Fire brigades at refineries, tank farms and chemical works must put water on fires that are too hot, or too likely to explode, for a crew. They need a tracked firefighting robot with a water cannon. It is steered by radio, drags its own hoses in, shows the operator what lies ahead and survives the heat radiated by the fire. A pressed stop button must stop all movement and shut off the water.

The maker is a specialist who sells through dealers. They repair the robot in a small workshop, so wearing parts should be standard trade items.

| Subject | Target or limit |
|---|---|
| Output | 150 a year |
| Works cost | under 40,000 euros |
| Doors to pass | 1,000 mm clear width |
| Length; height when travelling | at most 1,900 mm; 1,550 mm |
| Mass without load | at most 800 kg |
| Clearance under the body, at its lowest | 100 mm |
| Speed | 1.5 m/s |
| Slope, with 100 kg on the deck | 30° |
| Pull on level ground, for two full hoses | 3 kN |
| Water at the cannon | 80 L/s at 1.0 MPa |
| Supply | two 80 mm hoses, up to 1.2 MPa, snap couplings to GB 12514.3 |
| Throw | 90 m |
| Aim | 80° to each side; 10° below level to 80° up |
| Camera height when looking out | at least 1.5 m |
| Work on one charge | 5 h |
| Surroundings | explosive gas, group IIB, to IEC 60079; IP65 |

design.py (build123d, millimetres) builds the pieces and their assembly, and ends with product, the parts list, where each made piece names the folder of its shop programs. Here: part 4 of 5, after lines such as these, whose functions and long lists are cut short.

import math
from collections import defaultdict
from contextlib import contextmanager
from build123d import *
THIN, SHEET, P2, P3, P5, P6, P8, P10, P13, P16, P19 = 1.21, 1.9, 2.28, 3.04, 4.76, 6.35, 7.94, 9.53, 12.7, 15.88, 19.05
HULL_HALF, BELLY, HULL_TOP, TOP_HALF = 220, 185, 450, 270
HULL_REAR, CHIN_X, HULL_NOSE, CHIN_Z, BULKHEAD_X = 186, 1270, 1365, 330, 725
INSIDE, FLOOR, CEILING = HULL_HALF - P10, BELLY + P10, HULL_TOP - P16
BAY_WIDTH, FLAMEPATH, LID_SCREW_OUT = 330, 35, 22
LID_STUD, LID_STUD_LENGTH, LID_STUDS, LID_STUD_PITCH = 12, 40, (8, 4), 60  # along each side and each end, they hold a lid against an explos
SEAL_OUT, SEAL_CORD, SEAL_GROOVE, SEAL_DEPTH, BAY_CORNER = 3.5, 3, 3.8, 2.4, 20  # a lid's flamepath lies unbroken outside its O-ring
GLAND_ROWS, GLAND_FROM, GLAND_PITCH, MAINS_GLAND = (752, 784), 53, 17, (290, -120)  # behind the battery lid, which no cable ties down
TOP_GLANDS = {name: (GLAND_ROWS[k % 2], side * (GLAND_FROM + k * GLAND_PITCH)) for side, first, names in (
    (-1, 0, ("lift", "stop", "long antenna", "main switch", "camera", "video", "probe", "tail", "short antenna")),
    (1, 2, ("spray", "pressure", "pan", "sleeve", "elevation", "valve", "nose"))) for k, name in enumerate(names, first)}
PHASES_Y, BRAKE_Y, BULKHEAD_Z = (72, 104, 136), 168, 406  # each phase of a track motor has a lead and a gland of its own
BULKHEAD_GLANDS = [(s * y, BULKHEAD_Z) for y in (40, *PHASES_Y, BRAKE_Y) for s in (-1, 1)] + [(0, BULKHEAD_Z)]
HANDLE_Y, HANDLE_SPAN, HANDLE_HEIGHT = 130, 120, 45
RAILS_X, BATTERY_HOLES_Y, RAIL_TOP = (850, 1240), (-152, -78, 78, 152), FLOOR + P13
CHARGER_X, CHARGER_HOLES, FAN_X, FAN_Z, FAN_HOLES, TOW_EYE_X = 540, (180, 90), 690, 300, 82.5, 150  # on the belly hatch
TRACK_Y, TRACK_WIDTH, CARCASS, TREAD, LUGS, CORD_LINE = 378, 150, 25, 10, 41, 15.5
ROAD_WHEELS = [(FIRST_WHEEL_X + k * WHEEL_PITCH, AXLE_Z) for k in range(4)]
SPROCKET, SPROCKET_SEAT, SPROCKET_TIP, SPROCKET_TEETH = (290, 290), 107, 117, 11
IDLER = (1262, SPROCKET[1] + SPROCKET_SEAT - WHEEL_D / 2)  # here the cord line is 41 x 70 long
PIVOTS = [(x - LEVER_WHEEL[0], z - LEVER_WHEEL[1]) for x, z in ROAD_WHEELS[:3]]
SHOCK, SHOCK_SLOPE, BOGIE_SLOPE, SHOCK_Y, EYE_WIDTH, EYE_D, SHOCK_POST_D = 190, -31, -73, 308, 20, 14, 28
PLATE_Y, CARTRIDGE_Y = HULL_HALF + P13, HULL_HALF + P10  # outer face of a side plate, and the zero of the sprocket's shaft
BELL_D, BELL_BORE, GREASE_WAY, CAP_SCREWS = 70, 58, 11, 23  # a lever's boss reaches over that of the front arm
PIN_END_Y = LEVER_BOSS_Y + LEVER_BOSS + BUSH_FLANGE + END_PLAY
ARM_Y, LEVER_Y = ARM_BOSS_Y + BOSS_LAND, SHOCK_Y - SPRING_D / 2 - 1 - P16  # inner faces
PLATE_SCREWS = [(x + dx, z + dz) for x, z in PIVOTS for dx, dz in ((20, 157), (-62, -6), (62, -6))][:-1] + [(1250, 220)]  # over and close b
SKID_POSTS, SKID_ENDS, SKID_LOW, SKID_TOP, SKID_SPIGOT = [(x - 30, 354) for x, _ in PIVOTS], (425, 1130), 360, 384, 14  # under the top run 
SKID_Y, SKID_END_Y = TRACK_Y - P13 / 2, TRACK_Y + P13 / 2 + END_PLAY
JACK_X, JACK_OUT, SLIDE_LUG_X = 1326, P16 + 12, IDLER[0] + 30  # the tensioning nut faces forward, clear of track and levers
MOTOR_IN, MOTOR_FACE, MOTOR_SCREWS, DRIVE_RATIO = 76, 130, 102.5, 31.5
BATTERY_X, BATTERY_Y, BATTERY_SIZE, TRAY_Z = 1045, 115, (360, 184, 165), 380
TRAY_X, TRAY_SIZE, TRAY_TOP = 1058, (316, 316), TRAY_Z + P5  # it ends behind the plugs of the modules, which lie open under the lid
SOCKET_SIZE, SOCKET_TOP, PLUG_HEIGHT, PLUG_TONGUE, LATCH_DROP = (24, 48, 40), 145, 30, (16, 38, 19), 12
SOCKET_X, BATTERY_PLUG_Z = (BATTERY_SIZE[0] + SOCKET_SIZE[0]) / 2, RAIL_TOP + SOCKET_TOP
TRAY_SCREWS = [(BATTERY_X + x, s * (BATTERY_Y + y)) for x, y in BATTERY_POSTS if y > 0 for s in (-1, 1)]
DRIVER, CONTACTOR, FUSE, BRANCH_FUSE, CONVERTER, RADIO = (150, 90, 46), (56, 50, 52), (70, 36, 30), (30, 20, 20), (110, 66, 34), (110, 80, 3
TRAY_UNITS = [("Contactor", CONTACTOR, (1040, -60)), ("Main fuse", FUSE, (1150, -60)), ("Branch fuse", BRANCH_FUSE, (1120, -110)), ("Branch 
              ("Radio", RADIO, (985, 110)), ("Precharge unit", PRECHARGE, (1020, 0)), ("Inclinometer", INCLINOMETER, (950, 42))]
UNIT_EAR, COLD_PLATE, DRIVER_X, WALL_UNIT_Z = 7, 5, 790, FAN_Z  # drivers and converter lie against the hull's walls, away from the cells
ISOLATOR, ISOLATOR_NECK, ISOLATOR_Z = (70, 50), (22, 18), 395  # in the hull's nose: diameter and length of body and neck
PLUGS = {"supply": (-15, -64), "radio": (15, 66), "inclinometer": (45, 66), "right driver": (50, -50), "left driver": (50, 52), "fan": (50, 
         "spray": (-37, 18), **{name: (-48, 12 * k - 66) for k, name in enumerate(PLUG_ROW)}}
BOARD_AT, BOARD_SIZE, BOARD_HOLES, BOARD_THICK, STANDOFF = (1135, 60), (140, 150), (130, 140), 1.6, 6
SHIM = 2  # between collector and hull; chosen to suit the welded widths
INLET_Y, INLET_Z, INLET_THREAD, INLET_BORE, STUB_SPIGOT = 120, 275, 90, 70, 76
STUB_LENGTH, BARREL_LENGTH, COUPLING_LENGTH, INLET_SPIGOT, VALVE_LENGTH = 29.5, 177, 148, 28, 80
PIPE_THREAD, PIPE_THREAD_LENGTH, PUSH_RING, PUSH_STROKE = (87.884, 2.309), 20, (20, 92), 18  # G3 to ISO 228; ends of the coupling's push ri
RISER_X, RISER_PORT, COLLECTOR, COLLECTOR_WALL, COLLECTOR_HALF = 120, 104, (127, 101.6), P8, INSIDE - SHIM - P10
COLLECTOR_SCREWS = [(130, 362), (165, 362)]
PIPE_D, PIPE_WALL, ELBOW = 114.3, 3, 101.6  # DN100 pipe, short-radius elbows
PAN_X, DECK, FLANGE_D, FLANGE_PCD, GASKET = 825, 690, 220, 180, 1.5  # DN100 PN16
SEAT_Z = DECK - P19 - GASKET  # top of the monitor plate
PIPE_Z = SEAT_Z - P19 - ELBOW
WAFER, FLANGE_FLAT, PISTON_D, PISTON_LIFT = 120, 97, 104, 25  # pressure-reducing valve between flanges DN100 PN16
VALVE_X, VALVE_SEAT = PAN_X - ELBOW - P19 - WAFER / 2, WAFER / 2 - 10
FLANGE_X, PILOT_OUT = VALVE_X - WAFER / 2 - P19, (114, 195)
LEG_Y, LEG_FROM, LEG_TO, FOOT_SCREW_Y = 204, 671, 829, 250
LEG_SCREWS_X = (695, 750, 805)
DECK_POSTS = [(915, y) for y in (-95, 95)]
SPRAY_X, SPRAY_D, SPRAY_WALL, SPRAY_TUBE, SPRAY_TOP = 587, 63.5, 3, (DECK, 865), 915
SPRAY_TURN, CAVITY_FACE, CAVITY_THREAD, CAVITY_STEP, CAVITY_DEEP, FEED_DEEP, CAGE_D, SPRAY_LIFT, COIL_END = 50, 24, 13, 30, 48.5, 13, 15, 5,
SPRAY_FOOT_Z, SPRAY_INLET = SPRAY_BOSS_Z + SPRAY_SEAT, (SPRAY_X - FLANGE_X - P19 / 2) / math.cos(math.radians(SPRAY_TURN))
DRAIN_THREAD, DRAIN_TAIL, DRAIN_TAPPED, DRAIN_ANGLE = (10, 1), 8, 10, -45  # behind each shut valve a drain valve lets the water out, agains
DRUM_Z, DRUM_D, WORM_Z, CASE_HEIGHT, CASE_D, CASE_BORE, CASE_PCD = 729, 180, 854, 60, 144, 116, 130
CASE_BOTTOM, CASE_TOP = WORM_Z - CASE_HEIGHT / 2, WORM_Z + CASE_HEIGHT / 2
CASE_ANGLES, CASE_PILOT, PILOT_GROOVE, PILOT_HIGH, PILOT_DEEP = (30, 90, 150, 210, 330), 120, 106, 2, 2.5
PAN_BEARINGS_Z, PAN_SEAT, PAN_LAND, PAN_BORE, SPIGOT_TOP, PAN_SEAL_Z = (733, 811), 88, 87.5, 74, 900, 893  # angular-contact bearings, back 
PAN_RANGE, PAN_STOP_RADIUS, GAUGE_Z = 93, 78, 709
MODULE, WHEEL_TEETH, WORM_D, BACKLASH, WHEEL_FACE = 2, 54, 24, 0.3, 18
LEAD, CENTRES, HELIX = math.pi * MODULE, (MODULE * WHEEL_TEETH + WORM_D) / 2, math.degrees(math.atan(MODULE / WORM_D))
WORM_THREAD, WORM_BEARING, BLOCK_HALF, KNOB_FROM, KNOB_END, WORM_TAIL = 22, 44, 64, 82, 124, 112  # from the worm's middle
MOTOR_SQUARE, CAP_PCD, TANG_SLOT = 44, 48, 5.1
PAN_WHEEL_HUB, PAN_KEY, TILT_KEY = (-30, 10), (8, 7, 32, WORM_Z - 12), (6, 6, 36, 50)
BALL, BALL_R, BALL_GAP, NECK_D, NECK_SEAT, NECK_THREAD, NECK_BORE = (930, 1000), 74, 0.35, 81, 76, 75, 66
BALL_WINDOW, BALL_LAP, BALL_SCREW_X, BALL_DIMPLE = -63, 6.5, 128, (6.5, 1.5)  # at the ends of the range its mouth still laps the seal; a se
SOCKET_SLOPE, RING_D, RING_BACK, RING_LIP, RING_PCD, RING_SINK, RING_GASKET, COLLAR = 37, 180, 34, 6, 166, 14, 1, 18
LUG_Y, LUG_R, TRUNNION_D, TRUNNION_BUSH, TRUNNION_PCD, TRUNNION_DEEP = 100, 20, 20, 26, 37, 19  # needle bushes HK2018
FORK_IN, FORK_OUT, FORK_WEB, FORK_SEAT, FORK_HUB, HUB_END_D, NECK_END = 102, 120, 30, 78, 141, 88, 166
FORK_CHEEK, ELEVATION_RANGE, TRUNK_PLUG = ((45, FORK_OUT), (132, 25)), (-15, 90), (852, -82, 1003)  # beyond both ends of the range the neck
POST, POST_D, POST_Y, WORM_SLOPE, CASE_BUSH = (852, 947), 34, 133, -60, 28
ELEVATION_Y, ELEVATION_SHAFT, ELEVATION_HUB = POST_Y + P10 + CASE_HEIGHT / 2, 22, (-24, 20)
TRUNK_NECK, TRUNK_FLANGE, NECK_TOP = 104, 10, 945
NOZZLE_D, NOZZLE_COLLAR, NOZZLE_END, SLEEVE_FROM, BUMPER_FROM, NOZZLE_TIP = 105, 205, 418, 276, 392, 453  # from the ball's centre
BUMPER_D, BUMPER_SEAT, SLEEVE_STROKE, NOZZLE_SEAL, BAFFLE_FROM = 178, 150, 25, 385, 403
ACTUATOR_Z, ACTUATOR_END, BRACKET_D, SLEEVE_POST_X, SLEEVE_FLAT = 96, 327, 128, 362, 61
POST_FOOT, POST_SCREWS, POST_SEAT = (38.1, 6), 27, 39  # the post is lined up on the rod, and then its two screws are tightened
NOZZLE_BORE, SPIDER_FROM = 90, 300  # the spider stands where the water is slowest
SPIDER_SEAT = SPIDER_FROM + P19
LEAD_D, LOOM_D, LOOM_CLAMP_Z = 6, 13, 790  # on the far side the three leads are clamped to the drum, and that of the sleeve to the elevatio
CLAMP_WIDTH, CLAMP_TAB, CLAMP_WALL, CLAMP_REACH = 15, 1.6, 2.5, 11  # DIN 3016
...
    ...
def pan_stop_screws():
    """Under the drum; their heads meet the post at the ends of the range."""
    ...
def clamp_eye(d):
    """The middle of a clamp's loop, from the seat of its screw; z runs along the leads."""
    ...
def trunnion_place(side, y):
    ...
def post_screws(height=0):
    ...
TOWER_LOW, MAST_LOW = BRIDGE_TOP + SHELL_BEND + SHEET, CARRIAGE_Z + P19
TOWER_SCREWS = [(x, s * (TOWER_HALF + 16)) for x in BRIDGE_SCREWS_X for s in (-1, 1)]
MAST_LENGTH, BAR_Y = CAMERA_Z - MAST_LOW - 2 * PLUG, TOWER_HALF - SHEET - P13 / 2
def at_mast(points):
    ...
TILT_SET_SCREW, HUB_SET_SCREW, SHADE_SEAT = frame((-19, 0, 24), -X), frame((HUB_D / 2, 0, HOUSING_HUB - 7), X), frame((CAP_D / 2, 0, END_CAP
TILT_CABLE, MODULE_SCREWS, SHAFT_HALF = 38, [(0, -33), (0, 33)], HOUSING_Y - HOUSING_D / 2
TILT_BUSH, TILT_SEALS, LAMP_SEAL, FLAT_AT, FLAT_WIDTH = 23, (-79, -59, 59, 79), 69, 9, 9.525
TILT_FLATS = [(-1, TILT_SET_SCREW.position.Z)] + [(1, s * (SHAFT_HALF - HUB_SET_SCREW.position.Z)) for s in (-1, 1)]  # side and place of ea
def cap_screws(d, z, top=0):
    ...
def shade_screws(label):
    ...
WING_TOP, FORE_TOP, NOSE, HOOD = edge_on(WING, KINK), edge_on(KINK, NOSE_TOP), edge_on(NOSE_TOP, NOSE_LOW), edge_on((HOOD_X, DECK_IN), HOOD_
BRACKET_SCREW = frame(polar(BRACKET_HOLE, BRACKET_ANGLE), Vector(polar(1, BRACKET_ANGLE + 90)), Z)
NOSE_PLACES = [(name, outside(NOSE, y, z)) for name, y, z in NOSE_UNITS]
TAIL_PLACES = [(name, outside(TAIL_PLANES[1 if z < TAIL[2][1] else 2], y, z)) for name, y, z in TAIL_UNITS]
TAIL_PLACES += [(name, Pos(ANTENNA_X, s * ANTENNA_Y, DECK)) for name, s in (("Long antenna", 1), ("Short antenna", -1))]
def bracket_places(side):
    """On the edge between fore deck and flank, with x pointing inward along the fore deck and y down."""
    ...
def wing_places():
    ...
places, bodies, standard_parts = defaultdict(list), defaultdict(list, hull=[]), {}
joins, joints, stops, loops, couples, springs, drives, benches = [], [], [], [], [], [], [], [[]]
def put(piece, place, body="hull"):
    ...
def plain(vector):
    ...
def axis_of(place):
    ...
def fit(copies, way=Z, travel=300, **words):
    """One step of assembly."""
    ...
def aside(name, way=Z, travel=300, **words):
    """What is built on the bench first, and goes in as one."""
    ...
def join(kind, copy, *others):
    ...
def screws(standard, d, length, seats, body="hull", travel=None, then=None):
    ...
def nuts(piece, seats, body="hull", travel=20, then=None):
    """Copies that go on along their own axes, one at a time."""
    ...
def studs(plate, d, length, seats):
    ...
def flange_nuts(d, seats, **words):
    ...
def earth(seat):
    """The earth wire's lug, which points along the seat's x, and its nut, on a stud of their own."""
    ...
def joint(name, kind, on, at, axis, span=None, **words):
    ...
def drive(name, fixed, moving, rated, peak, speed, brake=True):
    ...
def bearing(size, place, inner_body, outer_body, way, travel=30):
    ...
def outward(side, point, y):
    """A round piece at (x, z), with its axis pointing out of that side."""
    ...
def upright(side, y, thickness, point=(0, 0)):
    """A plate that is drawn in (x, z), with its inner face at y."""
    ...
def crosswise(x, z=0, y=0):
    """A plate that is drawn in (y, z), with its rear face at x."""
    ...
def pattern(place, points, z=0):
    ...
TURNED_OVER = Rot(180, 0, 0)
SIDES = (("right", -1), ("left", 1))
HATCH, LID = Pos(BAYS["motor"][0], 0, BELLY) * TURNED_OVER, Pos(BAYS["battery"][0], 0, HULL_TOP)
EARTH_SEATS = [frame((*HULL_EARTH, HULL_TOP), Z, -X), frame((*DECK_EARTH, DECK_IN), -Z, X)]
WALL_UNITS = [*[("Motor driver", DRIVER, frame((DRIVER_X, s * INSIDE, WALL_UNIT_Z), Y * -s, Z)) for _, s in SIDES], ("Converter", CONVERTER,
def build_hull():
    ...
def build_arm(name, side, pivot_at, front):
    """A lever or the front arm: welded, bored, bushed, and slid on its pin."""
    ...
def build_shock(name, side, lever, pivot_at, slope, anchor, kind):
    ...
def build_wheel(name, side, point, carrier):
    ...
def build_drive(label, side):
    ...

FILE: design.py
def build_side(label, side):
    way, on_plate = Y * side, lambda p: outward(side, p, PLATE_Y)
    lug_place = lambda x, y: frame((x + P16 * (side > 0), side * y, IDLER[1]), X * -side, Z)
    with aside(f"{label} side plate", way, 60):
        plate = fit(put("Side plate", upright(side, HULL_HALF, P13)))
        posts = [("Pivot pin", PIVOTS[:2]), ("Bogie pin", PIVOTS[2:]), ("Shock post", SHOCK_POSTS), ("Lever stop", LEVER_STOPS), ("Arm stop", [ARM_STOP_AT]), ("Skid post", SKID_POSTS)]
        pins = fit([put(piece, on_plate(p)) for piece, points in posts for p in points], way, 15)
        join("weld", plate, *pins, fit(put("Jack lug", lug_place(JACK_X, PLATE_Y)), way, 15))
    flange_nuts(12, [on_plate(p) for p in PLATE_SCREWS])
    sprocket = build_drive(label, side)
    with aside(f"{label} idler slide", way, 50):
        slide = fit(put("Idler slide", upright(side, PLATE_Y, P16, IDLER)))
        join("weld", slide, fit(put("Idler axle", outward(side, IDLER, PLATE_Y + P16)), way, 20), fit(put("Slide lug", lug_place(SLIDE_LUG_X, PLATE_Y + P16)), way, 15))
    jack = lambda x: frame((x, side * (PLATE_Y + JACK_OUT), IDLER[1]), X, Z)
    screws("ROD", 12, 80, [jack(SLIDE_LUG_X + 80)])
    for piece, x in (("Washer M12", 0), ("Locknut M12", 2.5)):
        nuts(piece, [jack(JACK_X + P16 + x)], travel=40)
    flange_nuts(12, [outward(side, p, PLATE_Y + P16) for p in slide_screws()])
    buffers = fit([put("Stop buffer", outward(side, p, y)) for p, y in [*[(p, LEVER_Y) for p in LEVER_STOPS], (ARM_STOP_AT, ARM_Y)]], way, 25)
    for buffer, pin in zip(buffers, pins[5:]):
        join("glue", buffer, pin)
    arms = [f"{label} lever {k}" for k in (1, 2, 3)] + [f"{label} front arm"]
    for k in (3, 0, 1, 2):
        plate = build_arm(arms[k], side, PIVOTS[min(k, 2)], k == 3)
        stops.extend({"joint": arms[k], "at": end, "between": [plate, buffers[k]]} for end in joints[-1]["range"])
    caps = [outward(side, p, PIN_END_Y) for p in PIVOTS]
    fit([put("Pivot cap", cap) for cap in caps], way, 15)
    screws("ISO7380", 6, 16, [seat for cap in caps for seat in pattern(cap, ring_of(CAP_SCREWS, 3), P6)])
    nuts("Grease nipple", [cap * Pos(0, 0, P6) for cap in caps])
    for k, (slope, anchor) in enumerate(((SHOCK_SLOPE, "hull"), (SHOCK_SLOPE, "hull"), (BOGIE_SLOPE, arms[3]))):
        build_shock(f"{label} shock {k + 1}", side, arms[k], PIVOTS[k], slope, anchor, "Shock" if k else "Rear shock")
    names = [f"{label} wheel {k}" for k in (1, 2, 3, 4)] + [f"{label} idler"]
    tyres = [build_wheel(name, side, point, carrier) for name, point, carrier in zip(names, ROAD_WHEELS + [IDLER], arms + ["hull"])]
    fit(put("Track skid", upright(side, SKID_Y, P13)), way, 35)
    for piece, y in (("Washer M10", SKID_END_Y), ("Locknut M10", SKID_END_Y + 2)):
        nuts(piece, [outward(side, p, y) for p in SKID_POSTS])
    track = fit(put("Track", frame((0, side * TRACK_Y, 0), -Y, X)), in_place="wound")  # an endless track, levered on with the idler slack; it is drawn at rest
    couples.extend({"follows": name, "drive": f"{label} track", "between": [tyre, sprocket], "belt": track} for name, tyre in zip(names, tyres))


def build_hatch():
    with aside("belly hatch", -Z, 200):
        hatch = fit(put("Belly hatch", HATCH))
        join("weld", hatch, fit(put("Fan bracket", crosswise(FAN_X)), Z, 20))
        charger, fan = Pos(CHARGER_X, 0, BELLY), frame((FAN_X, 0, FAN_Z), -X, Y)
        studs(hatch, 8, 20, pattern(charger, square_of(*CHARGER_HOLES)))
        fit(put("Charger", charger), Z, 30)
        flange_nuts(8, pattern(charger, square_of(*CHARGER_HOLES), 5))
        fit(put("Fan", fan), -X, 20)
        screws("ISO4762", 4, 30, pattern(fan, square_of(FAN_HOLES), 25))
        fit(put("Hatch seal", HATCH * Pos(0, 0, SEAL_DEPTH / 2)), Z, 10)
    flange_nuts(LID_STUD, pattern(HATCH, lid_screws("motor"), P16))


def build_electrics():
    fit([put("Gland", place) for place in on_level([MAINS_GLAND, *TOP_GLANDS.values()], HULL_TOP)], Z, 20)
    earth(EARTH_SEATS[0])
    for y, z in BULKHEAD_GLANDS:
        fit(put("Gland", frame((BULKHEAD_X + P10, y, z), X)), path=[[160, 0, 0], [0, -y / 2, 0], [0, 0, 100]])
    for name, size, place in WALL_UNITS[::-1]:  # in thermal paste, on patches that are left bare of paint
        way_in = [plain(axis_of(place) * 70), [150, 0, 0], [0, 0, 280]]
        fit(put(name, place), path=way_in)
        flange_nuts(5, pattern(place, wall_studs(size), COLD_PLATE), path=way_in)
    spindle = ISOLATOR_SEAT * Pos(0, 0, ISOLATOR_NECK[1] - P10 + 0.5)
    fit(put("Isolator", ISOLATOR_SEAT * Pos(0, 0, -P10)), path=[[-80, 0, 0], [0, 0, 140]])
    nuts("Panel nut M22", [ISOLATOR_SEAT])
    nuts("Isolator handle", [spindle])
    screws("ISO7380", 4, 8, [spindle * Pos(0, 0, 11)])
    for _, s in SIDES:
        fit(put("Battery", Pos(BATTERY_X, s * BATTERY_Y, RAIL_TOP)), path=[[0, -s * 44, 0], [0, 0, 300]])
    screws("ISO4762", 8, 16, [Pos(x, y, RAIL_TOP + 5) for x in RAILS_X for y in BATTERY_HOLES_Y], travel=280)
    with aside("tray", Z, 120):
        fit(put("Tray", Pos(0, 0, TRAY_Z)))
        fit([put(name, Pos(*at, TRAY_TOP)) for name, _, at in TRAY_UNITS], Z, 30)
        screws("ISO4762", 4, 8, [Pos(*shift(at, ear), TRAY_TOP + 3) for _, size, at in TRAY_UNITS for ear in unit_ears(size)])
        board = Pos(*BOARD_AT, TRAY_TOP)
        fit([put("Board spacer", place) for place in pattern(board, board_holes())], Z, 10)
        fit(put("Control board", board * Pos(0, 0, STANDOFF)), Z, 20)
        screws("ISO4762", 3, 12, pattern(board, board_holes(), STANDOFF + BOARD_THICK))
    screws("ISO4762", 6, 16, on_level(TRAY_SCREWS, TRAY_TOP))
    for k, (_, s) in enumerate(SIDES, 1):
        join("snap", f"Battery-{k}", fit(put("Battery plug", Pos(BATTERY_X + SOCKET_X, s * BATTERY_Y, BATTERY_PLUG_Z)), Z, 140))
    with aside("battery lid", Z, 45):
        join("weld", fit(put("Battery lid", LID)), *fit([put("Lid handle", LID * Pos(0, s * HANDLE_Y, P16)) for _, s in SIDES], Z, 20))
        fit(put("Lid seal", LID * Pos(0, 0, SEAL_DEPTH / 2)), -Z, 10)
    flange_nuts(LID_STUD, pattern(LID, lid_screws("battery"), P16))


INLETS = [frame((RISER_X - COLLECTOR[0] / 2, s * INLET_Y, INLET_Z), -X, Z) for _, s in SIDES]
HOSE_END = INLETS[0].position - X * (STUB_LENGTH + BARREL_LENGTH + COUPLING_LENGTH - 10)


def foot_screws(stations, thickness):
    feet = [(x, s * FOOT_SCREW_Y) for x in stations for _, s in SIDES]
    fit([put("Washer M12", place) for place in on_level(feet, HULL_TOP + thickness)], Z, 10)
    screws("ISO4017", 12, 25, on_level(feet, HULL_TOP + thickness + 2.5))


def build_pipework():
    along, cartridge = lambda x: crosswise(x, PIPE_Z), SPRAY_BOSS * SPRAY_CAVITY
    valve = joint("valve", "slide", "hull", (VALVE_X, 0, PIPE_Z), X, (0, PISTON_LIFT))
    spray = joint("spray", "slide", "hull", cartridge.position, axis_of(cartridge), (0, SPRAY_LIFT))
    with aside("pipework", Z, 300):
        box = fit(put("Collector", Pos(RISER_X, 0, INLET_Z)))
        caps = [fit(put("Collector cap", upright(s, COLLECTOR_HALF, P10)), Y * s, 20) for _, s in SIDES]
        stubs = fit([put("Inlet stub", place) for place in INLETS], -X, 15)
        riser = fit(put("Riser", Pos(RISER_X, 0, COLLECTOR_TOP)), Z, 20)
        first = fit(put("Elbow", frame((RISER_X + ELBOW, 0, RISER_TOP), -Y, Z)), Z, 20)
        main = fit(put("Main pipe", frame((RISER_X + ELBOW, 0, PIPE_Z), X, Z)), X, 20)
        join("weld", box, *caps, *stubs, riser)
        join("weld", first, riser, main)
        join("weld", fit(put("Valve flange", along(FLANGE_X)), X, 20), main, fit(put("Spray boss", SPRAY_BOSS), Z, 15))
        solenoid = fit([put("Spray valve", cartridge), put("Spray poppet", cartridge, spray)], axis_of(cartridge), 45)
        drive(spray, *solenoid, 25, 25, 100, brake=False)
        regulator = fit([put("Water valve", along(VALVE_X)), put("Valve disc", along(VALVE_X), valve)], X, 100)
        drive(valve, *regulator, 850, 850, 250, brake=False)  # the water moves it: 0.1 MPa across the piston
        stops.extend({"joint": name, "at": end, "between": unit[::-1]} for name, unit, lift in ((valve, regulator, PISTON_LIFT), (spray, solenoid, SPRAY_LIFT)) for end in (0, lift))
        with aside("monitor stand", X, 60):
            second = fit(put("Elbow", frame((PAN_X - ELBOW, 0, PIPE_Z + ELBOW), Y, X)))
            plate = fit(put("Monitor plate", Pos(0, 0, SEAT_Z - P19)), Z, 20)
            legs = [fit(put("Monitor leg", Pos((LEG_FROM + LEG_TO) / 2, 0, 0) * Rot(0, 0, 90 - 90 * s)), Y * s, 30) for _, s in SIDES]
            join("weld", plate, second, *legs)
            join("weld", second, fit(put("Tapped flange", along(VALVE_X + WAFER / 2)), -X, 20))
        for side in (-1, 1):
            screws("ISO4017", 16, 160, [along(FLANGE_X) * Pos(y, z) * TURNED_OVER for y, z in flange_holes() if z * side > 0], then=Z * side * 200)
        fit(put("Spray seal", Pos(SPRAY_X, 0, SPRAY_FOOT_Z + 3.5)), Z, 25)
        fit(put("Drain plug", frame((RISER_X, 0, INLET_Z - COLLECTOR[1] / 2), -Z)), -Z, 12)
        nuts("Drain valve", [along(VALVE_X + WAFER / 2) * MONITOR_DRAIN, SPRAY_BOSS * SPRAY_DRAIN], travel=DRAIN_TAPPED)
    foot_screws(LEG_SCREWS_X, P10)
    fit([put("Washer M10", outward(s, p, INSIDE - SHIM)) for p in COLLECTOR_SCREWS for _, s in SIDES], Z, 100)
    screws("ISO4762", 10, 35, [outward(s, p, HULL_HALF) for p in COLLECTOR_SCREWS for _, s in SIDES])
    nuts("Locknut M10", [outward(s, p, COLLECTOR_HALF) * TURNED_OVER for p in COLLECTOR_SCREWS for _, s in SIDES], then=Z * 100)
    for stub, (label, _) in zip(INLETS, SIDES):
        barrel = stub * Pos(0, 0, STUB_LENGTH)
        mouth = barrel * Pos(0, 0, BARREL_LENGTH)
        fit(put("Inlet seal", barrel * Pos(0, 0, 5.85)), -X, 30)
        with aside(f"{label} inlet", -X, 40):
            fit(put("Inlet barrel", barrel))
            fit(put("Check valve", barrel * Pos(0, 0, INLET_SPIGOT)), X, 115)
        fit(put("Coupling gasket", mouth * Pos(0, 0, -PIPE_THREAD_LENGTH - 4)), -X, 30)
        ring = joint(f"{label} push ring", "slide", "hull", mouth.position, -X, (0, PUSH_STROKE), holds_by="hand")
        coupling = fit([put("Hose coupling", mouth), put("Push ring", mouth, ring)], -X, 40)
        stops.extend({"joint": ring, "at": end, "between": coupling[::-1]} for end in (0, PUSH_STROKE))


def build_tower():
    lift = joint("lift", "slide", "hull", (MAST_X, 0, TOWER_TOP), Z, (0, LIFT_STROKE))
    screw_at, mast = Pos(*at_mast([LEAD_SCREW])[0]), Pos(MAST_X, 0)
    spindle = joint("lift screw", "hinge", "hull", (screw_at * Pos(0, 0, BRIDGE_TOP)).position, Z)
    with aside("tower", Z, 200):
        join("weld", fit(put("Tower bridge", Location())), *fit([put("Stirrup", place) for place in pattern(mast, RODS, ROD_FOOT)], -Z, 20))
        seat = screw_at * Pos(0, 0, BRIDGE_TOP - P8 - P2)
        fit(put("Motor spacer", seat), -Z, 10)
        motor = fit([put("Lift motor", seat), put("Lift motor shaft", seat, spindle)], -Z, 30)
        screws("ISO7380", 4, 16, pattern(seat, ring_of(LIFT_MOTOR_PCD, 4, 45), P8 + P2))
        fit(put("Thrust bearing", screw_at * Pos(0, 0, BRIDGE_TOP)), Z, 25)
        fit([put("Guide rod", place) for place in pattern(mast, RODS, ROD_FOOT)], Z, 90)
        screws("ISO4762", 8, 20, [p * TURNED_OVER for p in pattern(mast, RODS, ROD_FOOT - P6)])
        with aside("carriage", Z, 540):
            with aside("mast"):
                tube = fit(put("Mast", mast * Pos(0, 0, MAST_LOW + PLUG), lift))
                for place in (mast * Pos(0, 0, MAST_LOW + PLUG) * TURNED_OVER, mast * Pos(0, 0, CAMERA_Z - PLUG)):
                    join("weld", tube, fit(put("Mast plug", place, lift), axis_of(place), 15))
            carriage = fit(put("Carriage", mast * Pos(0, 0, CARRIAGE_Z), lift), -Z, 20)
            screws("ISO7380", 6, 30, [p * TURNED_OVER for p in pattern(mast, ring_of(MAST_PCD, 4, 45), CARRIAGE_Z)], lift)
            for place in pattern(mast, RODS, CARRIAGE_Z):
                slider = fit(put("Slider", place, lift), Z, 100)
                ends = [place * Pos(0, 0, SLIDER[0] + SLIDER_BUSH[1]) * TURNED_OVER, place * Pos(0, 0, SLIDER[1] - SLIDER_BUSH[1])]
                join("press", slider, carriage, *nuts("Carriage bush", ends, lift, 30))
            pair = fit([put("Lead screw", screw_at * Pos(0, 0, BRIDGE_TOP), spindle), put("Lead nut", screw_at * Pos(0, 0, MAST_LOW), lift)], Z, 30)
            screws("ISO4762", 5, 20, pattern(screw_at, ring_of(NUT_PCD, 4, 45), MAST_LOW + 8), lift)
        fit(put("Head plate", mast * Pos(0, 0, HEAD_PLATE_Z)), Z, 40)
        fit(put("Screw eye", mast * Pos(*CABLE_EYE, HEAD_PLATE_Z) * TURNED_OVER), -Z, 12)
        with aside("tower skin", Z, 480):
            roof = fit(put("Tower roof", Location()))
            for label, s in SIDES:
                side = fit(put(f"{label.title()} tower side", Location()), Y * s, 20)
                join("weld", side, roof, fit(put("Tower bar", Pos(TOWER_REAR + SHEET + P13 / 2, s * BAR_Y)), -X, 30))
        screws("ISO7380", 8, 25, pattern(mast, RODS, TOWER_TOP))
        screws("ISO7380", 8, 12, pattern(mast, ROOF_SCREWS, TOWER_TOP))
        screws("ISO7380", 6, 10, on_level(TOWER_SCREWS, BRIDGE_TOP + SHEET))
        with aside("mast guide", Z, 50):
            fit(put("Mast guide", mast * Pos(0, 0, TOWER_TOP)))
            fit(put("Mast seal", mast * Pos(0, 0, TOWER_TOP - 5.3)), Z, 15)
        screws("ISO10642", 4, 16, pattern(mast, ring_of(GUIDE_PCD, 4), TOWER_TOP + 4))
    foot_screws(BRIDGE_SCREWS_X, P8)
    couples.append({"follows": spindle, "drive": lift, "ratio": 360 / SCREW_LEAD, "between": pair, "unit": True})
    drive(lift, *motor, 500, 880, 20)


def panel_units(units):
    for name, place in units:
        fit(put(name, place), axis_of(place), PANEL_UNITS[name][3] + 5)
        nuts(f"Panel nut M{PANEL_UNITS[name][2]}", [place * Pos(0, 0, -SHEET) * TURNED_OVER], travel=PANEL_UNITS[name][3] + 50, then=Z * -260)


def build_fore_deck():
    brackets = [place for _, s in SIDES for place in bracket_places(s)]
    with aside("fore deck", path=[plain(Y.cross(WING_TOP.z_dir) * 40), plain(Y.cross(FORE_TOP.z_dir) * 760)]):
        fore = fit(put("Fore deck", Location()))
        for k, place in enumerate(brackets):
            with aside(f"deck bracket {k + 1}", path=[[0, 0, -10], [-40, 0, 0], [0, 0, -200]]):
                join("weld", fit(put("Deck bracket", place)), fore, *nuts("Weld nut M8", [place * BRACKET_SCREW * Pos(0, 0, -P3) * TURNED_OVER], travel=50))
        panel_units(NOSE_PLACES)
        screws("ISO7380", 5, 10, wing_places())  # mounting points for accessories, closed by their screws
        nuts("Locknut M5", [p * Pos(0, 0, -SHEET) * TURNED_OVER for p in wing_places()])
    screws("ISO7380", 8, 12, [place * BRACKET_SCREW * Pos(0, 0, SHEET) for place in brackets])


def build_shell():
    riggers = [Pos(x, 0, HULL_TOP) * Rot(0, 0, 90 - 90 * s) for x in OUTRIGGERS_X for _, s in SIDES]
    fit([put("Outrigger", place) for place in riggers], Z, 30)
    screws("ISO4762", 8, 30, [place * Pos(0, y, P19) for place in riggers for y in OUTRIGGER_SCREWS_Y])
    fit([put("Deck spacer", place) for place in on_level(DECK_POSTS, SEAT_Z)], Z, 30)
    with aside("shell", Z, 660):
        deck = fit(put("Deck", Location()))
        for label, s in SIDES:
            side = fit(put(f"{label.title()} cheek", Location()), Vector(0, s, 1), 30)
            slope = fit(put(f"{label.title()} flank", Location()), Vector(0, s, 0.5), 30)
            join("weld", deck, side, slope)
            join("weld", slope, side, fit(put("Skirt", upright(s, SKIRT_Y, SHEET)), Y * s, 30))
        studs(deck, 6, 16, EARTH_SEATS[1:])
        earth(EARTH_SEATS[1])
        screws("ISO7380", 5, 10, on_level(DECK_SCREWS, DECK))  # mounting points for a load, closed by their screws
        nuts("Locknut M5", on_level(DECK_SCREWS, DECK_IN, -Z))
        panel_units(TAIL_PLACES)
        join("snap", deck, *fit([put("Grommet", place) for place in on_level(LEAD_HOLES, DECK)] + [put("Spray grommet", Pos(SPRAY_X, 0, DECK))], Z, 8))
    screws("ISO7380", 6, 16, [outward(s, (x, HULL_TOP + P19 / 2), SKIRT_Y + SHEET) for x in OUTRIGGERS_X for _, s in SIDES])
    screws("ISO7380", 6, 35, on_level(DECK_POSTS, DECK))
    probe = frame((PROBE[0], -TOWER_HALF, PROBE[1]), -Y, X)
    fit(put("Gas probe", probe), -Y, 20)
    ears = pattern(probe, [(0, s * PROBE_SCREWS / 2) for s in (-1, 1)], 3)
    screws("ISO7380", 4, 12, ears)
    nuts("Locknut M4", [p * Pos(0, 0, -3 - SHEET) * TURNED_OVER for p in ears], then=X * -200)
    fit(put("Tower back", crosswise(TOWER_REAR)), -X, 20)
    screws("ISO7380", 5, 10, [frame((TOWER_REAR, s * BAR_Y, z), -X) for _, s in SIDES for z in BACK_SCREWS_Z])
    with aside("spray column", Z, 90):
        tube = fit(put("Spray tube", Pos(SPRAY_X, 0, SPRAY_TUBE[0])))
        join("weld", tube, fit(put("Spray foot", Pos(SPRAY_X, 0, SPRAY_FOOT_Z)), -Z, 15), fit(put("Spray head", Pos(SPRAY_X, 0, SPRAY_TUBE[1])), Z, 15))
        nuts("Sprayer", [Pos(SPRAY_X, 0, SPRAY_TOP)])


def build_worm_drive(name, case, carrier, wheel, ratio):
    """The worm with its bearings, cap, knob and motor, in a case that is already in place."""
    spin, place = f"{name} worm", case * frame((0, -CENTRES, 0), X, Y)
    way = axis_of(place)
    joint(spin, "hinge", carrier, place.position, way)
    worm = fit(put("Worm", place, spin), way, 185, lead=round(LEAD, 4), at=plain(place.position))
    for z, side in ((WORM_BEARING, 1), (-WORM_BEARING - 10, -1)):
        inner, outer = bearing("7003", place * Pos(0, 0, z), spin, carrier, way * side, 75)
        join("press", worm, inner)
        join("press", f"Worm case-{len(places['Worm case'])}", outer)
    cap, flange = place * Pos(0, 0, -BLOCK_HALF) * TURNED_OVER, place * Pos(0, 0, BLOCK_HALF)
    nuts("Worm shim", [cap * Pos(0, 0, -10)], carrier, 65)
    with aside(f"{name} worm cap", -way, 65):
        join("press", fit(put("Worm cap", cap, carrier)), fit(put("Worm seal", cap * Pos(0, 0, -5), carrier), way, 15))
    nuts("Grease nipple", [case * CASE_NIPPLE], carrier)
    screws("ISO4762", 5, 14, pattern(cap, ring_of(CAP_PCD, 4, 45), 6), carrier)
    knob = place * Pos(0, 0, -KNOB_FROM) * TURNED_OVER
    fit(put("Hand knob", knob, spin), -way, 35)
    screws("ISO4026", 5, 8, [knob * KNOB_SET_SCREW * Pos(0, 0, -1.5)], spin, travel=12)
    motor = fit([put("Monitor motor", flange, carrier), put("Monitor motor shaft", flange, spin)], way, 20)
    for seat in pattern(flange, square_of(MOTOR_SQUARE), 8):
        screws("ISO4762", 5, 16, [seat], carrier, then=(seat.position - flange.position - way * 8) * 0.3 + way * 12)
    couples.append({"follows": spin, "drive": name, "ratio": ratio, "between": [worm, wheel]})
    drive(name, *motor, 100, 120, 10)


def build_nozzle(body):
    sleeve_body = joint("sleeve", "slide", body, CENTRE + X * SLEEVE_FROM, X, (-SLEEVE_STROKE, 0))
    along, above = lambda z: JET * Pos(0, 0, z), JET * Pos(ACTUATOR_Z, 0, 0)
    fit(put("Neck seal", along(FORK_HUB + 3.5), body), X, 30)
    with aside("nozzle", X, 40):
        barrel = fit(put("Nozzle body", JET, body))
        with aside("stem", X, 150):
            fit(put("Stem", JET, body))
            join("glue", barrel, fit(put("Spider", along(SPIDER_FROM), body), -X, 45))  # retaining compound
            nuts("Locknut M12", [along(SPIDER_FROM) * TURNED_OVER], body)
        join("snap", barrel, fit(put("Spider circlip", along(SPIDER_SEAT), body), X, 110))
        fit(put("Baffle", along(BAFFLE_FROM), body), X, 30)
        fit(put("Actuator bracket", along(NOZZLE_COLLAR), body), X, 230)
        screws("ISO4026", 6, 12, [JET * frame((-NOZZLE_D / 2 + 0.05 - 12, 0, NOZZLE_COLLAR + P13 / 2), -X)], body)
        join("snap", barrel, fit(put("Nozzle circlip", along(NOZZLE_COLLAR + P13), body), X, 215))
        fit(put("Sleeve seal", along(NOZZLE_SEAL), body), X, 50)
        cylinder = fit([put("Actuator", above, body), put("Actuator rod", above, sleeve_body)], X, 45)
        nuts("Thin nut M20", [above * Pos(0, 0, NOZZLE_COLLAR) * TURNED_OVER], body, 25)
        with aside("sleeve", X, 160):
            join("glue", fit(put("Nozzle sleeve", JET, sleeve_body)), fit(put("Bumper", along(BUMPER_FROM), sleeve_body), X, 70))
            fit(put("Sleeve post", JET * frame((SLEEVE_FLAT, 0, SLEEVE_POST_X), X, Z), sleeve_body), Z, 15)
            screws("ISO4762", 5, 14, [JET * seat for seat in post_screws(POST_FOOT[1])], sleeve_body)
        fit(put("Locknut M8", above * Pos(0, 0, SLEEVE_POST_X + P16 / 2), sleeve_body), X, 14)
    drive(sleeve_body, *cylinder, 500, 800, 6)

def build_monitor():
    pan = joint("pan", "hinge", "hull", (PAN_X, 0, WORM_Z), Z, (-PAN_RANGE, PAN_RANGE))
    elevation = joint("elevation", "hinge", pan, CENTRE, -Y, ELEVATION_RANGE)
    level, spigot = lambda z: Pos(PAN_X, 0, z), frame((PAN_X, 0, 0), Z, -Y)
    fit(put("Monitor gasket", level(SEAT_Z)), Z, 40)
    with aside("monitor base", Z, 40):
        neck, flange = fit(put("Pan spigot", spigot)), fit(put("Monitor flange", level(DECK - P19)), -Z, 25)
        post = fit(put("Pan stop", level(DECK) * Pos(-PAN_STOP_RADIUS, 0)), Z, 20)
        join("weld", flange, neck, post)
    screws("ISO4017", 16, 40, pattern(level(DECK), flange_holes()))
    nuts("Pressure sensor", [spigot * GAUGE_PORT])
    with aside("drum", Z, 180):
        drum = fit(put("Pan drum", level(0), pan))
        heads = screws("ISO4762", 8, 12, [level(0) * seat for seat in pan_stop_screws()], pan)
        stops.extend({"joint": pan, "at": end, "between": [head, post]} for head, end in zip(heads, (PAN_RANGE, -PAN_RANGE)))
        for z, way in zip(PAN_BEARINGS_Z, (-Z, Z)):
            inner, outer = bearing("71818", level(z), "hull", pan, way, 40)
            join("press", drum, outer)
            join("press", "Pan spigot-1", inner)
    fit(put("Pan key", spigot * frame((key_floor(PAN_SEAT, PAN_KEY), 0, PAN_KEY[3]), X, Z)), -Y, 10)
    wheel = fit(put("Pan wheel", spigot * Pos(0, 0, WORM_Z)), Z, 100)
    join("snap", "Pan spigot-1", fit(put("Pan circlip", level(WORM_Z + PAN_WHEEL_HUB[1])), Z, 45))
    fit(put("Pan seal", level(PAN_SEAL_Z)), Z, 15)
    screws("ROD", 6, 90, pattern(level(CASE_BOTTOM + 78), case_holes()), pan)
    fit(put("Worm case", PAN_CASE, pan), Z, 90)
    fit(put("Trunk", Location(), pan), Z, 25)
    nuts("Locknut M6", pattern(level(CASE_TOP + TRUNK_FLANGE), case_holes()), pan, 8.5)
    screws("ISO7380", 8, 12, [frame(TRUNK_PLUG, -Y)], pan)
    nuts("Loom clamp", [level(0) * LOOM_CLAMP], pan)
    screws("ISO4762", 6, 16, [level(0) * LOOM_CLAMP * Pos(0, 0, CLAMP_TAB)], pan)
    build_worm_drive(pan, PAN_CASE, pan, wheel, WHEEL_TEETH)
    fit(put("Socket gasket", SOCKET * Pos(0, 0, -TRUNK_FACE), pan), SOCKET_WAY, 20)
    centred = lambda side, y: Pos(CENTRE) * trunnion_place(side, y)
    with aside("socket", SOCKET_WAY, 20):
        ring = fit(put("Socket ring", SOCKET, pan))
        join("press", ring, *nuts("Trunnion bush", [centred(s, LUG_Y - 18) for _, s in SIDES], pan, 25))
        nuts("Trunnion washer", [centred(s, LUG_Y) for _, s in SIDES], pan)
        fit(put("Ball seal", SOCKET, pan), SOCKET_WAY, 30)
    screws("ISO4762", 6, 35, pattern(SOCKET, ring_holes(), RING_LIP - RING_SINK), pan)
    with aside("outlet", SOCKET_WAY, 110):
        ball, fork = fit(put("Ball", JET, elevation)), fit(put("Fork", Pos(CENTRE), elevation), X, 200)
        screws("ISO7380", 8, 12, [Pos(CENTRE) * FORK_PLUG], elevation)
        screws("ISO4026", 6, 8, [Pos(CENTRE) * BALL_SCREW * Pos(0, 0, -2 - BALL_DIMPLE[1])], elevation, travel=14)
        join("press", fork, ball, *fit([put("Fork dowel", p, elevation) for p in pattern(centred(1, FORK_OUT), ring_of(TRUNNION_PCD, 2), -10)], Y, 15))
        build_nozzle(elevation)
    for piece, (_, s) in zip(("Trunnion", "Drive trunnion"), SIDES):
        fit(put(piece, centred(s, FORK_OUT), elevation), Y * s, 45)
        screws("ISO4762", 5, 16, pattern(centred(s, FORK_OUT), ring_of(TRUNNION_PCD, 4, 45), 6), elevation)
    fit(put("Case seal", centred(1, FORK_OUT + CASE_SEAL), elevation), Y, 65)
    with aside("case plate", Y, 70):
        join("press", fit(put("Case plate", ELEVATION_CASE * Pos(0, 0, CASE_HEIGHT / 2), pan)), fit(put("Case bush", centred(1, POST_Y), pan), Y, 15))
    screws("ISO10642", 10, 30, [frame((POST[0], POST_Y + P10, POST[1]), Y)], pan)
    fit(put("Elevation key", centred(1, FORK_OUT) * frame((key_floor(ELEVATION_SHAFT, TILT_KEY), 0, TILT_KEY[3]), X, Z), elevation), TO_WORM, 10)
    wheel = fit(put("Elevation wheel", centred(1, ELEVATION_Y), elevation), Y, 55)
    fit(put("Wheel washer", centred(1, ELEVATION_Y + ELEVATION_HUB[1]), elevation), Y, 10)
    screws("ISO7380", 8, 16, [centred(1, ELEVATION_Y + ELEVATION_HUB[1] + P5)], elevation)
    fit(put("Worm case", ELEVATION_CASE, pan), Y, 70)
    fit(put("Case cover", COVER_FACE, pan), Y, 15)
    nuts("Lead clamp", LEAD_CLAMPS.values(), pan)
    screws("ISO4762", 6, 75, [p * TURNED_OVER * Pos(0, 0, CLAMP_TAB * (angle in LEAD_CLAMPS)) for angle, p in zip(CASE_ANGLES, pattern(COVER_FACE, case_holes()))], pan)
    build_worm_drive(elevation, ELEVATION_CASE, pan, wheel, -WHEEL_TEETH)


def build_camera():
    pan = joint("camera pan", "hinge", "lift", (MAST_X, 0, HEAD_Z), Z, (-180, 180))
    tilt = joint("camera tilt", "hinge", pan, (MAST_X, 0, TILT_Z), -Y, (-90, 90))
    level = lambda z: Pos(MAST_X, 0, z)
    with aside("camera column", Z, 30):
        fit(put("Camera column", level(CAMERA_Z), "lift"))
        nuts("Twin gland", [level(CAMERA_Z) * TURNED_OVER], "lift")
    screws("ISO10642", 6, 25, pattern(level(CAMERA_Z + COLUMN_FLOOR), ring_of(MAST_PCD, 4, 45)), "lift")  # their heads are bedded in sealant
    seat = level(CAMERA_Z + COLUMN_FLOOR)
    drive(pan, *fit([put("Camera pan drive", seat, "lift"), put("Camera pan output", seat, pan)], Z, 120), 8, 12, 40)
    screws("ISO4762", 5, 12, pattern(seat, ring_of(PAN_DRIVE_PCD, 4), 6), "lift")
    join("press", "Camera column-1", fit(put("Column seal", level(HEAD_Z - 2 - COLUMN_SEAL[2]), "lift"), Z, 20))
    shaft_at = frame((MAST_X, 0, TILT_Z), Y, -Z)
    with aside("camera head", Z, 20):
        head = fit(put("Camera head", level(HEAD_Z), pan))
        join("press", head, *nuts("Tilt bush", [outward(s, (MAST_X, TILT_Z), COLUMN_D / 2 - 10) for _, s in SIDES], pan, 15))
    unit = fit([put("Camera tilt drive", level(HEAD_Z + HEAD_FLOOR), pan), put("Camera tilt output", shaft_at, tilt)], Z, 160)
    drive(tilt, *unit, 8, 12, 20)
    screws("ISO4762", 5, 20, pattern(level(HEAD_Z + HEAD_FLOOR + 5), ring_of(PAN_OUTPUT_PCD, 4, 45)), pan)
    with aside("tilt shaft", Y, 160):
        shaft = fit(put("Tilt shaft", shaft_at, tilt))
        for z in sorted(TILT_SEALS, key=abs):
            fit(put("Tilt seal", shaft_at * Pos(0, 0, z), tilt), Y * math.copysign(1, z), 30)
    screws("ISO4026", 5, 8, [shaft_at * frame((-FLAT_AT - 8, 0, TILT_FLATS[0][1]), -X)], tilt, travel=110)
    for _, s in SIDES:
        join("glue", shaft, fit(put("Cable bush", shaft_at * frame((TILT_SHAFT / 2, 0, s * TILT_CABLE), X), tilt), path=[[0, 0, -8], [24, 0, 0], [0, 0, 120]]))
    with aside("camera dome", Z, 20):
        fit(put("Camera dome", level(DOME_Z), pan))
        fit(put("Dome seal", level(DOME_Z - 4), pan), -Z, 15)
    for label, s in SIDES:
        middle = Vector(MAST_X, s * HOUSING_Y, TILT_Z)
        hubs = [frame(middle - Y * (s * HOUSING_D / 2), Y * -s, -Z)] + [frame(middle + Vector(LAMP_X, 0, -HOUSING_D / 2), -Z, X)] * (s < 0)
        set_screws = [hub * frame((FLAT_AT + 8, 0, HUB_SET_SCREW.position.Z), X) for hub in hubs]
        rear, front = (frame(middle + X * (k * HOUSING_HALF[label]), X * k, Z) for k in (-1, 1))
        with aside(f"{label} camera", Y * s, 40):
            tube = fit(put(f"{label.title()} housing", frame(middle, X, Y * -s), tilt))
            join("weld", tube, *nuts("Housing hub", hubs, tilt))
            with aside(f"{label} camera core", -X, 240):
                fit(put("Housing cap", rear, tilt))
                fit(put("Housing seal", rear * Pos(0, 0, -14.3), tilt), X, 15)
                module = rear * Pos(0, 0, 9) * TURNED_OVER
                fit(put("Zoom camera" if s < 0 else "Thermal camera", module, tilt), X, 30)
                screws("ISO4762", 4, 8, pattern(module, MODULE_SCREWS, 3), tilt)
            with aside(f"{label} bezel", X, 30):
                join("glue", fit(put("Housing bezel", front, tilt)), fit(put("Window" if s < 0 else "Thermal window", front * Pos(0, 0, 4), tilt), -X, 30))
                fit(put("Housing seal", front * Pos(0, 0, -14.3), tilt), -X, 15)
            screws("ISO7380", 4, 8, [end * seat for end in (rear, front) for seat in cap_screws(HOUSING_D, -CAP_SCREW_IN)], tilt)
            posts = shade_screws(label)
            fit([put("Shade spacer", p, tilt) for p in pattern(Pos(middle), posts, CAP_D / 2)], Z, 15)
            fit(put(f"{label.title()} sunshade", Pos(middle), tilt), Z, 50)
            screws("ISO7380", 4, 16, pattern(Pos(middle), posts, SHADE_UP + THIN), tilt)
            if s < 0:
                with aside("camera lamp", -Z, 25):
                    fit(put("Camera lamp", Pos(MAST_X + LAMP_X, middle.Y, LAMP_Z), tilt))
                    fit(put("Tilt seal", Pos(MAST_X + LAMP_X, middle.Y, LAMP_Z + LAMP_SEAL), tilt), Z, 10)
                screws("ISO4026", 6, 8, set_screws[1:], tilt)
        screws("ISO4026", 6, 8, set_screws[:1], tilt)


def build_robot():
    build_hull()
    for label, side in SIDES:
        build_side(label, side)
    build_hatch()
    build_electrics()
    build_pipework()
    build_tower()
    build_shell()
    build_fore_deck()
    build_monitor()
    build_camera()


# ======================================================================== Harness
# 48 V rail: two modules in parallel, each 55 Ah and 150 A peak, with its own fuse and plug, on 16 mm2 -> isolator 250 A, turned from outside, which leaves the whole tray dead
#   -> 35 mm2 -> main fuse 200 A -> contactor 300 A, with the precharge unit across it -> two drivers (80 A, 150 A peak) -> track motors (72 A rated), each phase on a silicone
#   lead of 16 mm2. The minus leads run from the modules to the drivers, which are linked, and on from the right one to converter and charger. Each driver feeds its motor's brake and reads its encoder.
# Charging: lead with a 30 mA RCD in its plug -> fused tail socket, 230 V -> charger -> branch fuse 25 A -> main fuse, and back by the charger's minus lead; each has a gland in the bulkhead.
#   The socket's earth goes to a stud on the deck, and on to one on the hull.
# 24 V rail: main fuse -> branch fuse 25 A -> converter, 20 A, whose input loops through the main switch -> two leads of 2.5 mm2 -> plug 16 A -> control board, 14.5 A in all. Each through a resettable
#   fuse of its own, it feeds the cameras (1 A), the nose lamps and sensors (2 A), the tail lamps, the gas probe, the pressure sensor, the inclinometer, the encoders, the fan, the radio and the stop circuit.
# 24 V drive rail: 24 V rail -> stop relay, 16 A -> four bridges, which report current and fault: pan (2.5 A), elevation (2.5 A) and lift (1.7 A) limited to 3 A, the sleeve (0.7 A) to 1.1 A;
#   their encoders and end switches come back in the same cables. Through fuses it feeds the camera's pan and tilt drives (1 A), which have their own stepper drivers, and, each on a switched
#   output and a cable of its own, the water valve's pilot (1 A) and the spray valve (0.4 A).
# Signals: CAN, which stays inside the hull, to track drivers and inclinometer; one RS-485 pair to the three encoders, another to the camera and its drives, probe and nose;
#   4 to 20 mA from the pressure sensor; video to the radio.
# Stop circuit: board -> stop button -> coils of contactor, precharge unit and stop relay, each of which the controller can drop too. When it opens, every drive loses its power,
#   the brakes fall in and both valves shut; radio and cameras stay alive.
# Every lead ends in a keyed plug; those at the board have screw terminals, and are wired after the lead has passed its gland. Red, blue and the motors' orange leads have one core.
def cable(d, *way, finish="black rubber"):
    """A cable along corners (x, y, z), each rounded to its bend radius. A body's name among them says what carries the corners after it."""
    body, corners = "hull", []
    for item in way:
        if isinstance(item, str):
            body = item
        else:
            corners.append((body, Vector(item)))
    legs = [b - a for (_, a), (_, b) in zip(corners, corners[1:])]
    stations = [(*corners[0], legs[0])]
    for k, (body, point) in enumerate(corners[1:-1]):
        before, after = legs[k], legs[k + 1]
        back = max(3.6 * d * math.tan(math.radians(before.get_angle(after) / 2)), 2)
        back = min(back, before.length * (0.9 if k == 0 else 0.49), after.length * (0.9 if k == len(legs) - 2 else 0.49))
        stations += [(body, point - before.normalized() * back, before), (body, point + after.normalized() * back, after)]
    stations.append((*corners[-1], legs[-1]))
    return {"d": d, "finish": finish, "through": [[body, plain(point), plain(way.normalized())] for body, point, way in stations]}


def to_plug(name, height):
    """The last two corners of a cable that comes down on a socket of the board."""
    return [(*shift(BOARD_AT, PLUGS[name]), z) for z in (height, TRAY_TOP + STANDOFF + BOARD_THICK)]


def tray_cables():
    over, low, mid, wall = 434, TRAY_TOP + 14, TRAY_TOP + 20, BULKHEAD_Z
    plug, plug_top, switch = BATTERY_X + SOCKET_X, BATTERY_PLUG_Z + PLUG_HEIGHT, HULL_NOSE - P10 - ISOLATOR[1]
    face, top, converter = INSIDE - DRIVER[2], WALL_UNIT_Z + DRIVER[0] / 2, BULKHEAD_X + P10 + CONVERTER[2]  # where the drivers and the converter have their terminals
    power, plus, minus = ({"finish": f"{colour} rubber"} for colour in ("orange", "red", "blue"))
    runs = [cable(11, (switch, 0, 412), (1272, 0, 412), (1218, -60, mid), (1185, -60, mid), **plus),  # isolator to fuse
            cable(11, (1115, -60, mid), (1068, -60, mid), **plus),  # fuse to contactor
            cable(5, (1125, -78, low), (1125, -100, low), **plus), cable(5, (1135, -110, low), (1165, -110, low), **plus),  # to the branch fuses
            cable(5, (1105, -110, low), (845, -110, low), (845, -110, 322), (845, 10, 322), (converter, 10, 322), **plus),  # to the converter
            cable(5, (760, -face, WALL_UNIT_Z), (760, -CONVERTER[0] / 2, WALL_UNIT_Z), **minus),
            cable(8, (800, -face, 240), (800, face, 240), **minus),  # driver to driver
            *[cable(3, (x, -35, low), (x, -15, low), **plus) for x in (1022, 1038)],  # precharge
            *[cable(4, (converter, -26 - off, 300), (855, -26 - off, 300), (855, -26 - off, 414), (1090, -26 - off, 414), *[(x + off, y, z) for x, y, z in to_plug("supply", 414 + off)], **pole)
              for off, pole in ((2.5, plus), (-2.5, minus))],  # converter to board
            cable(5, (1040, 140, 410), (1110, 140, 412), *to_plug("radio", 414)),
            cable(4, (960, 48, TRAY_TOP + 24), (960, 48, over), (1150, 48, over), *to_plug("inclinometer", over)),
            cable(3, (1058, -35, 420), (1058, 42, 420), *to_plug("contactor", 420)),  # coils
            cable(3, (1036, 15, mid), (1036, 30, mid), *to_plug("precharge", mid))]
    for label, s in SIDES:
        motor_y, lane = s * (INSIDE - MOTOR_IN), -60 + 10 * s
        runs += [cable(8, (plug, s * (BATTERY_Y - SOCKET_SIZE[1] / 2), 374), (plug, s * 12, 374), (switch, s * 12, 374), **plus),  # module to isolator
                 cable(8, (plug, s * 127, plug_top), (plug, s * 127, 414), (plug, s * 194, 414), (800, s * 194, 412), (800, s * 194, top), **minus),  # module to driver
                 cable(8, (1012, lane, low), (825, lane, low), (825, lane, 280), (825, s * face, 280), **plus),  # contactor to driver
                 cable(4, (830, s * 182, top), (830, s * 182, 400), (1150, s * 182, 400), (1210, s * 170, 426), (1210, BOARD_AT[1] + PLUGS[f"{label} driver"][1] + 20 * s, 426),
                       *to_plug(f"{label} driver", 426)),  # CAN
                 *[cable(8, (800, s * face, 325 + off), (800, s * (y - 6), 325 + off), (800, s * y, wall), (680, s * y, wall), (620, motor_y + s * off, wall), (560, motor_y + s * off, wall),
                         (560, motor_y + s * off, SPROCKET[1] + 72), **power) for y, off in zip(PHASES_Y, (-16, 0, 16))],  # motor phases
                 cable(7, (815, s * (BRAKE_Y + 1), top), (815, s * (BRAKE_Y + 1), wall), (652, s * BRAKE_Y, wall), (652, motor_y + s * 16, SPROCKET[1] + 36.5))]  # brake and encoder
    return runs + [cable(6, *to_plug("fan", 426)[::-1], (1130, 60, 426), (1050, 60, 426), (850, 58, 420), (800, 40, wall), (678, 40, wall), (678, 40, FAN_Z + 46)),  # fan
                   cable(7, (1180, -110, mid), (1180, -110, over), (930, -110, 428), (875, -40, 412), (800, -40, wall), (580, -40, wall), (580, -36, BELLY + 60), **plus),  # charger
                   cable(7, (790, -face, 260), (790, 0, 260), (790, 0, wall), (580, 0, wall), (580, 0, BELLY + 60), **minus)]


def outside_cables():
    def out(name, height, start=None):
        """From its socket on the board, or from the radio's top at (x, y), aft under the lid and up through its gland."""
        x, y = TOP_GLANDS[name]
        if name == "main switch":  # straight up from the converter
            return [(763, -20, WALL_UNIT_Z + CONVERTER[1] / 2), (763, -20, 418), (x, y, 418), (x, y, height)]
        first = [(*start, TRAY_TOP + RADIO[2]), (*start, 443)] if start else to_plug(name, 443)[::-1]
        lane = math.copysign(min(abs(y), BAY_WIDTH / 2 - 15), y)
        return [*first, (900, lane, 443), (850, lane, 426), (x, y, 426), (x, y, height)]

    def aft(name, start=None):
        """On the right of the valve, each in its own lane."""
        k = list(TOP_GLANDS).index(name)
        lane, height = -124 - 8 * k, 500 + 8 * (k % 2) + 4 * k
        sideways = [(TOP_GLANDS[name][0], lane, height)] * (TOP_GLANDS[name][1] - lane > 44)
        return [*out(name, height, start), *sideways, (690, lane, height), (445 if name == "lift" else 350, lane, height)]

    def into(units, index):
        """The last two corners, at the back of a panel unit."""
        name, place = units[index]
        return [(place * Pos(0, 0, -PANEL_UNITS[name][3] - z)).position for z in (40, 0)]

    def to_deck(name, hole, height, top):
        return [*out(name, height), (*LEAD_HOLES[hole], height + 60), (*LEAD_HOLES[hole], top)]

    def up_the_monitor(name, hole, level, back, lane, top=835):
        """Through the deck, and in a flat loop, long enough for the whole pan, to the clamp on the turning drum; lane is its angle in that clamp."""
        x, held = LEAD_HOLES[hole][0], (Pos(PAN_X, 0) * LOOM_CLAMP * clamp_eye(LOOM_D) * Pos(*polar((LOOM_D - LEAD_D) / 2, lane))).position
        return [*to_deck(name, hole, 520, level), (x, 275, level), "pan", (back, 275, level), (held.X, held.Y, level), (held.X, held.Y, top)]

    def up_the_mast(off):
        """Through the eye under the head plate, in a loop to the carriage, and up through the column's gland to the slip ring."""
        x, z = MAST_X + CABLE_EYE[0] + off, HEAD_PLATE_Z - 13
        return [(310, -100 - 2 * off, 540), (310, -60 - 2 * off, 630), (310, -60 - 2 * off, z), (x, -60 - 2 * off, z), (x, 28, z), (x, 28, 980),
                "lift", (x - 5, off, CARRIAGE_Z + 7), (MAST_X, off, CARRIAGE_Z + 7), (MAST_X, off, CAMERA_Z + COLUMN_FLOOR + 6), (MAST_X + 8, off, CAMERA_Z + COLUMN_FLOOR + 50)]

    pan_end, elevation_end = ((case * Pos(BLOCK_HALF + 85, -CENTRES, 0)).position for case in (PAN_CASE, ELEVATION_CASE))
    lamp, (hull_lug, deck_lug) = Vector(MAST_X + LAMP_X, -HOUSING_Y, TILT_Z), ([(seat * Pos(x, 0, 5.5)).position for x in (60, 20)] for seat in EARTH_SEATS)
    below, above = ((seat * clamp_eye(LEAD_D) * Pos(0, 0, z)).position for seat, z in zip(LEAD_CLAMPS.values(), (90, -22)))  # from the upper clamp on, the sleeve's lead is a free loop
    runs = [cable(6, *up_the_monitor("pan", 0, 730, 810, 120), (890, 86, 835), (pan_end.X, 20, WORM_Z), pan_end + Y * 30),
            cable(6, *up_the_monitor("elevation", 1, 740, 840, 240), (elevation_end.X, 100, elevation_end.Z), elevation_end - Y * 30),
            cable(6, *up_the_monitor("sleeve", 3, 750, 801, 0, below.Z), below, above,
                  "elevation", (1100, above.Y, above.Z), (1170, 222, BALL[1] + ACTUATOR_Z), (1170, 26, BALL[1] + ACTUATOR_Z)),
            cable(6, *to_deck("pressure", 2, 520, GAUGE_Z), (PAN_X, 110.5, GAUGE_Z)),
            cable(6, *out("valve", PIPE_Z), (VALVE_X + 45, TOP_GLANDS["valve"][1], PIPE_Z)),
            cable(6, *out("spray", 632), (700, 100, 632), (668, 100, 638), *[(SPRAY_BOSS * SPRAY_CAVITY * Pos(-8, 0, COIL_END + z)).position for z in (22, 0)]),
            cable(6, *aft("lift"), (445, -60, 470), (445, 30, 470), (445, LEAD_SCREW[1], 520), (MAST_X + LEAD_SCREW[0] - 21, LEAD_SCREW[1], 520)),
            cable(6, *aft("probe"), (305, -150, 540), (305, -95, 600), (305, -95, PROBE[1]), (PROBE[0], -85, PROBE[1]), (PROBE[0], -TOWER_HALF, PROBE[1])),
            cable(6, *aft("camera"), *up_the_mast(-MAST_LEADS)),
            cable(6, *aft("video", (985, 130)), *up_the_mast(MAST_LEADS)),
            cable(3, "camera pan", (MAST_X + 8, 13, HEAD_Z), (MAST_X + 8, 13, HEAD_Z + HEAD_FLOOR + 34)),  # slip ring to tilt drive
            cable(6, *aft("tail"), (130, -200, 560), into(TAIL_PLACES, 0)[0] + X * 20, into(TAIL_PLACES, 0)[1]),
            cable(5, into(TAIL_PLACES, 0)[1], (56, -385, 533), (56, -200, 580), (56, 200, 580), (56, 385, 533), into(TAIL_PLACES, 1)[1]),
            cable(6, *aft("stop"), (270, -70, 632), (200, 100, 632), *into(TAIL_PLACES, 4)),
            cable(6, *aft("main switch"), (262, -80, 644), (220, 200, 644), *into(TAIL_PLACES, 3)),
            cable(6, *aft("long antenna", (950, 100)), (255, -90, 620), (ANTENNA_X, 150, 620), *into(TAIL_PLACES, 5)),
            cable(6, *aft("short antenna", (1010, 100)), (ANTENNA_X + 40, -195, 560), *into(TAIL_PLACES, 6)),
            cable(7, (490, -36, BELLY + 60), (490, -36, 400), (*MAINS_GLAND, 400), (*MAINS_GLAND, 550), (200, -280, 570), *into(TAIL_PLACES, 2), finish="orange rubber"),  # mains
            cable(3, *into(TAIL_PLACES, 2)[::-1], (170, -320, 650), *deck_lug, finish="green and yellow rubber"),  # earth
            cable(3, *deck_lug[::-1], (200, -220, 600), (240, -70, 475), *hull_lug, finish="green and yellow rubber"),
            cable(6, *out("nose", 510), (860, 190, 510), (1200, 280, 520), *into(NOSE_PLACES, 1))]
    chain = [1, 3, 4, 2, 0]  # lamps and sensors of the nose, one after the other
    runs += [cable(5, *into(NOSE_PLACES, a)[::-1], *into(NOSE_PLACES, b)) for a, b in zip(chain, chain[1:])]
    for label, s in SIDES:
        runs.append(cable(3, "camera pan", (MAST_X, s * 14, HEAD_Z), (MAST_X, s * 14, HEAD_Z + 22), (MAST_X, s * TILT_CABLE, HEAD_Z + 22), "camera tilt", (MAST_X, s * TILT_CABLE, TILT_Z), (MAST_X, s * (HOUSING_Y - 20), TILT_Z)))
    return runs + [cable(3, "camera tilt", lamp + Vector(0, 0, -20), lamp + Vector(0, 0, -HOUSING_D / 2))]


def harness():
    return tray_cables() + outside_cables()


# ======================================================================== Parts list
RED, BLACK, GREY = "#e01e25 paint", "#17181b paint", "#3a3d44 paint"
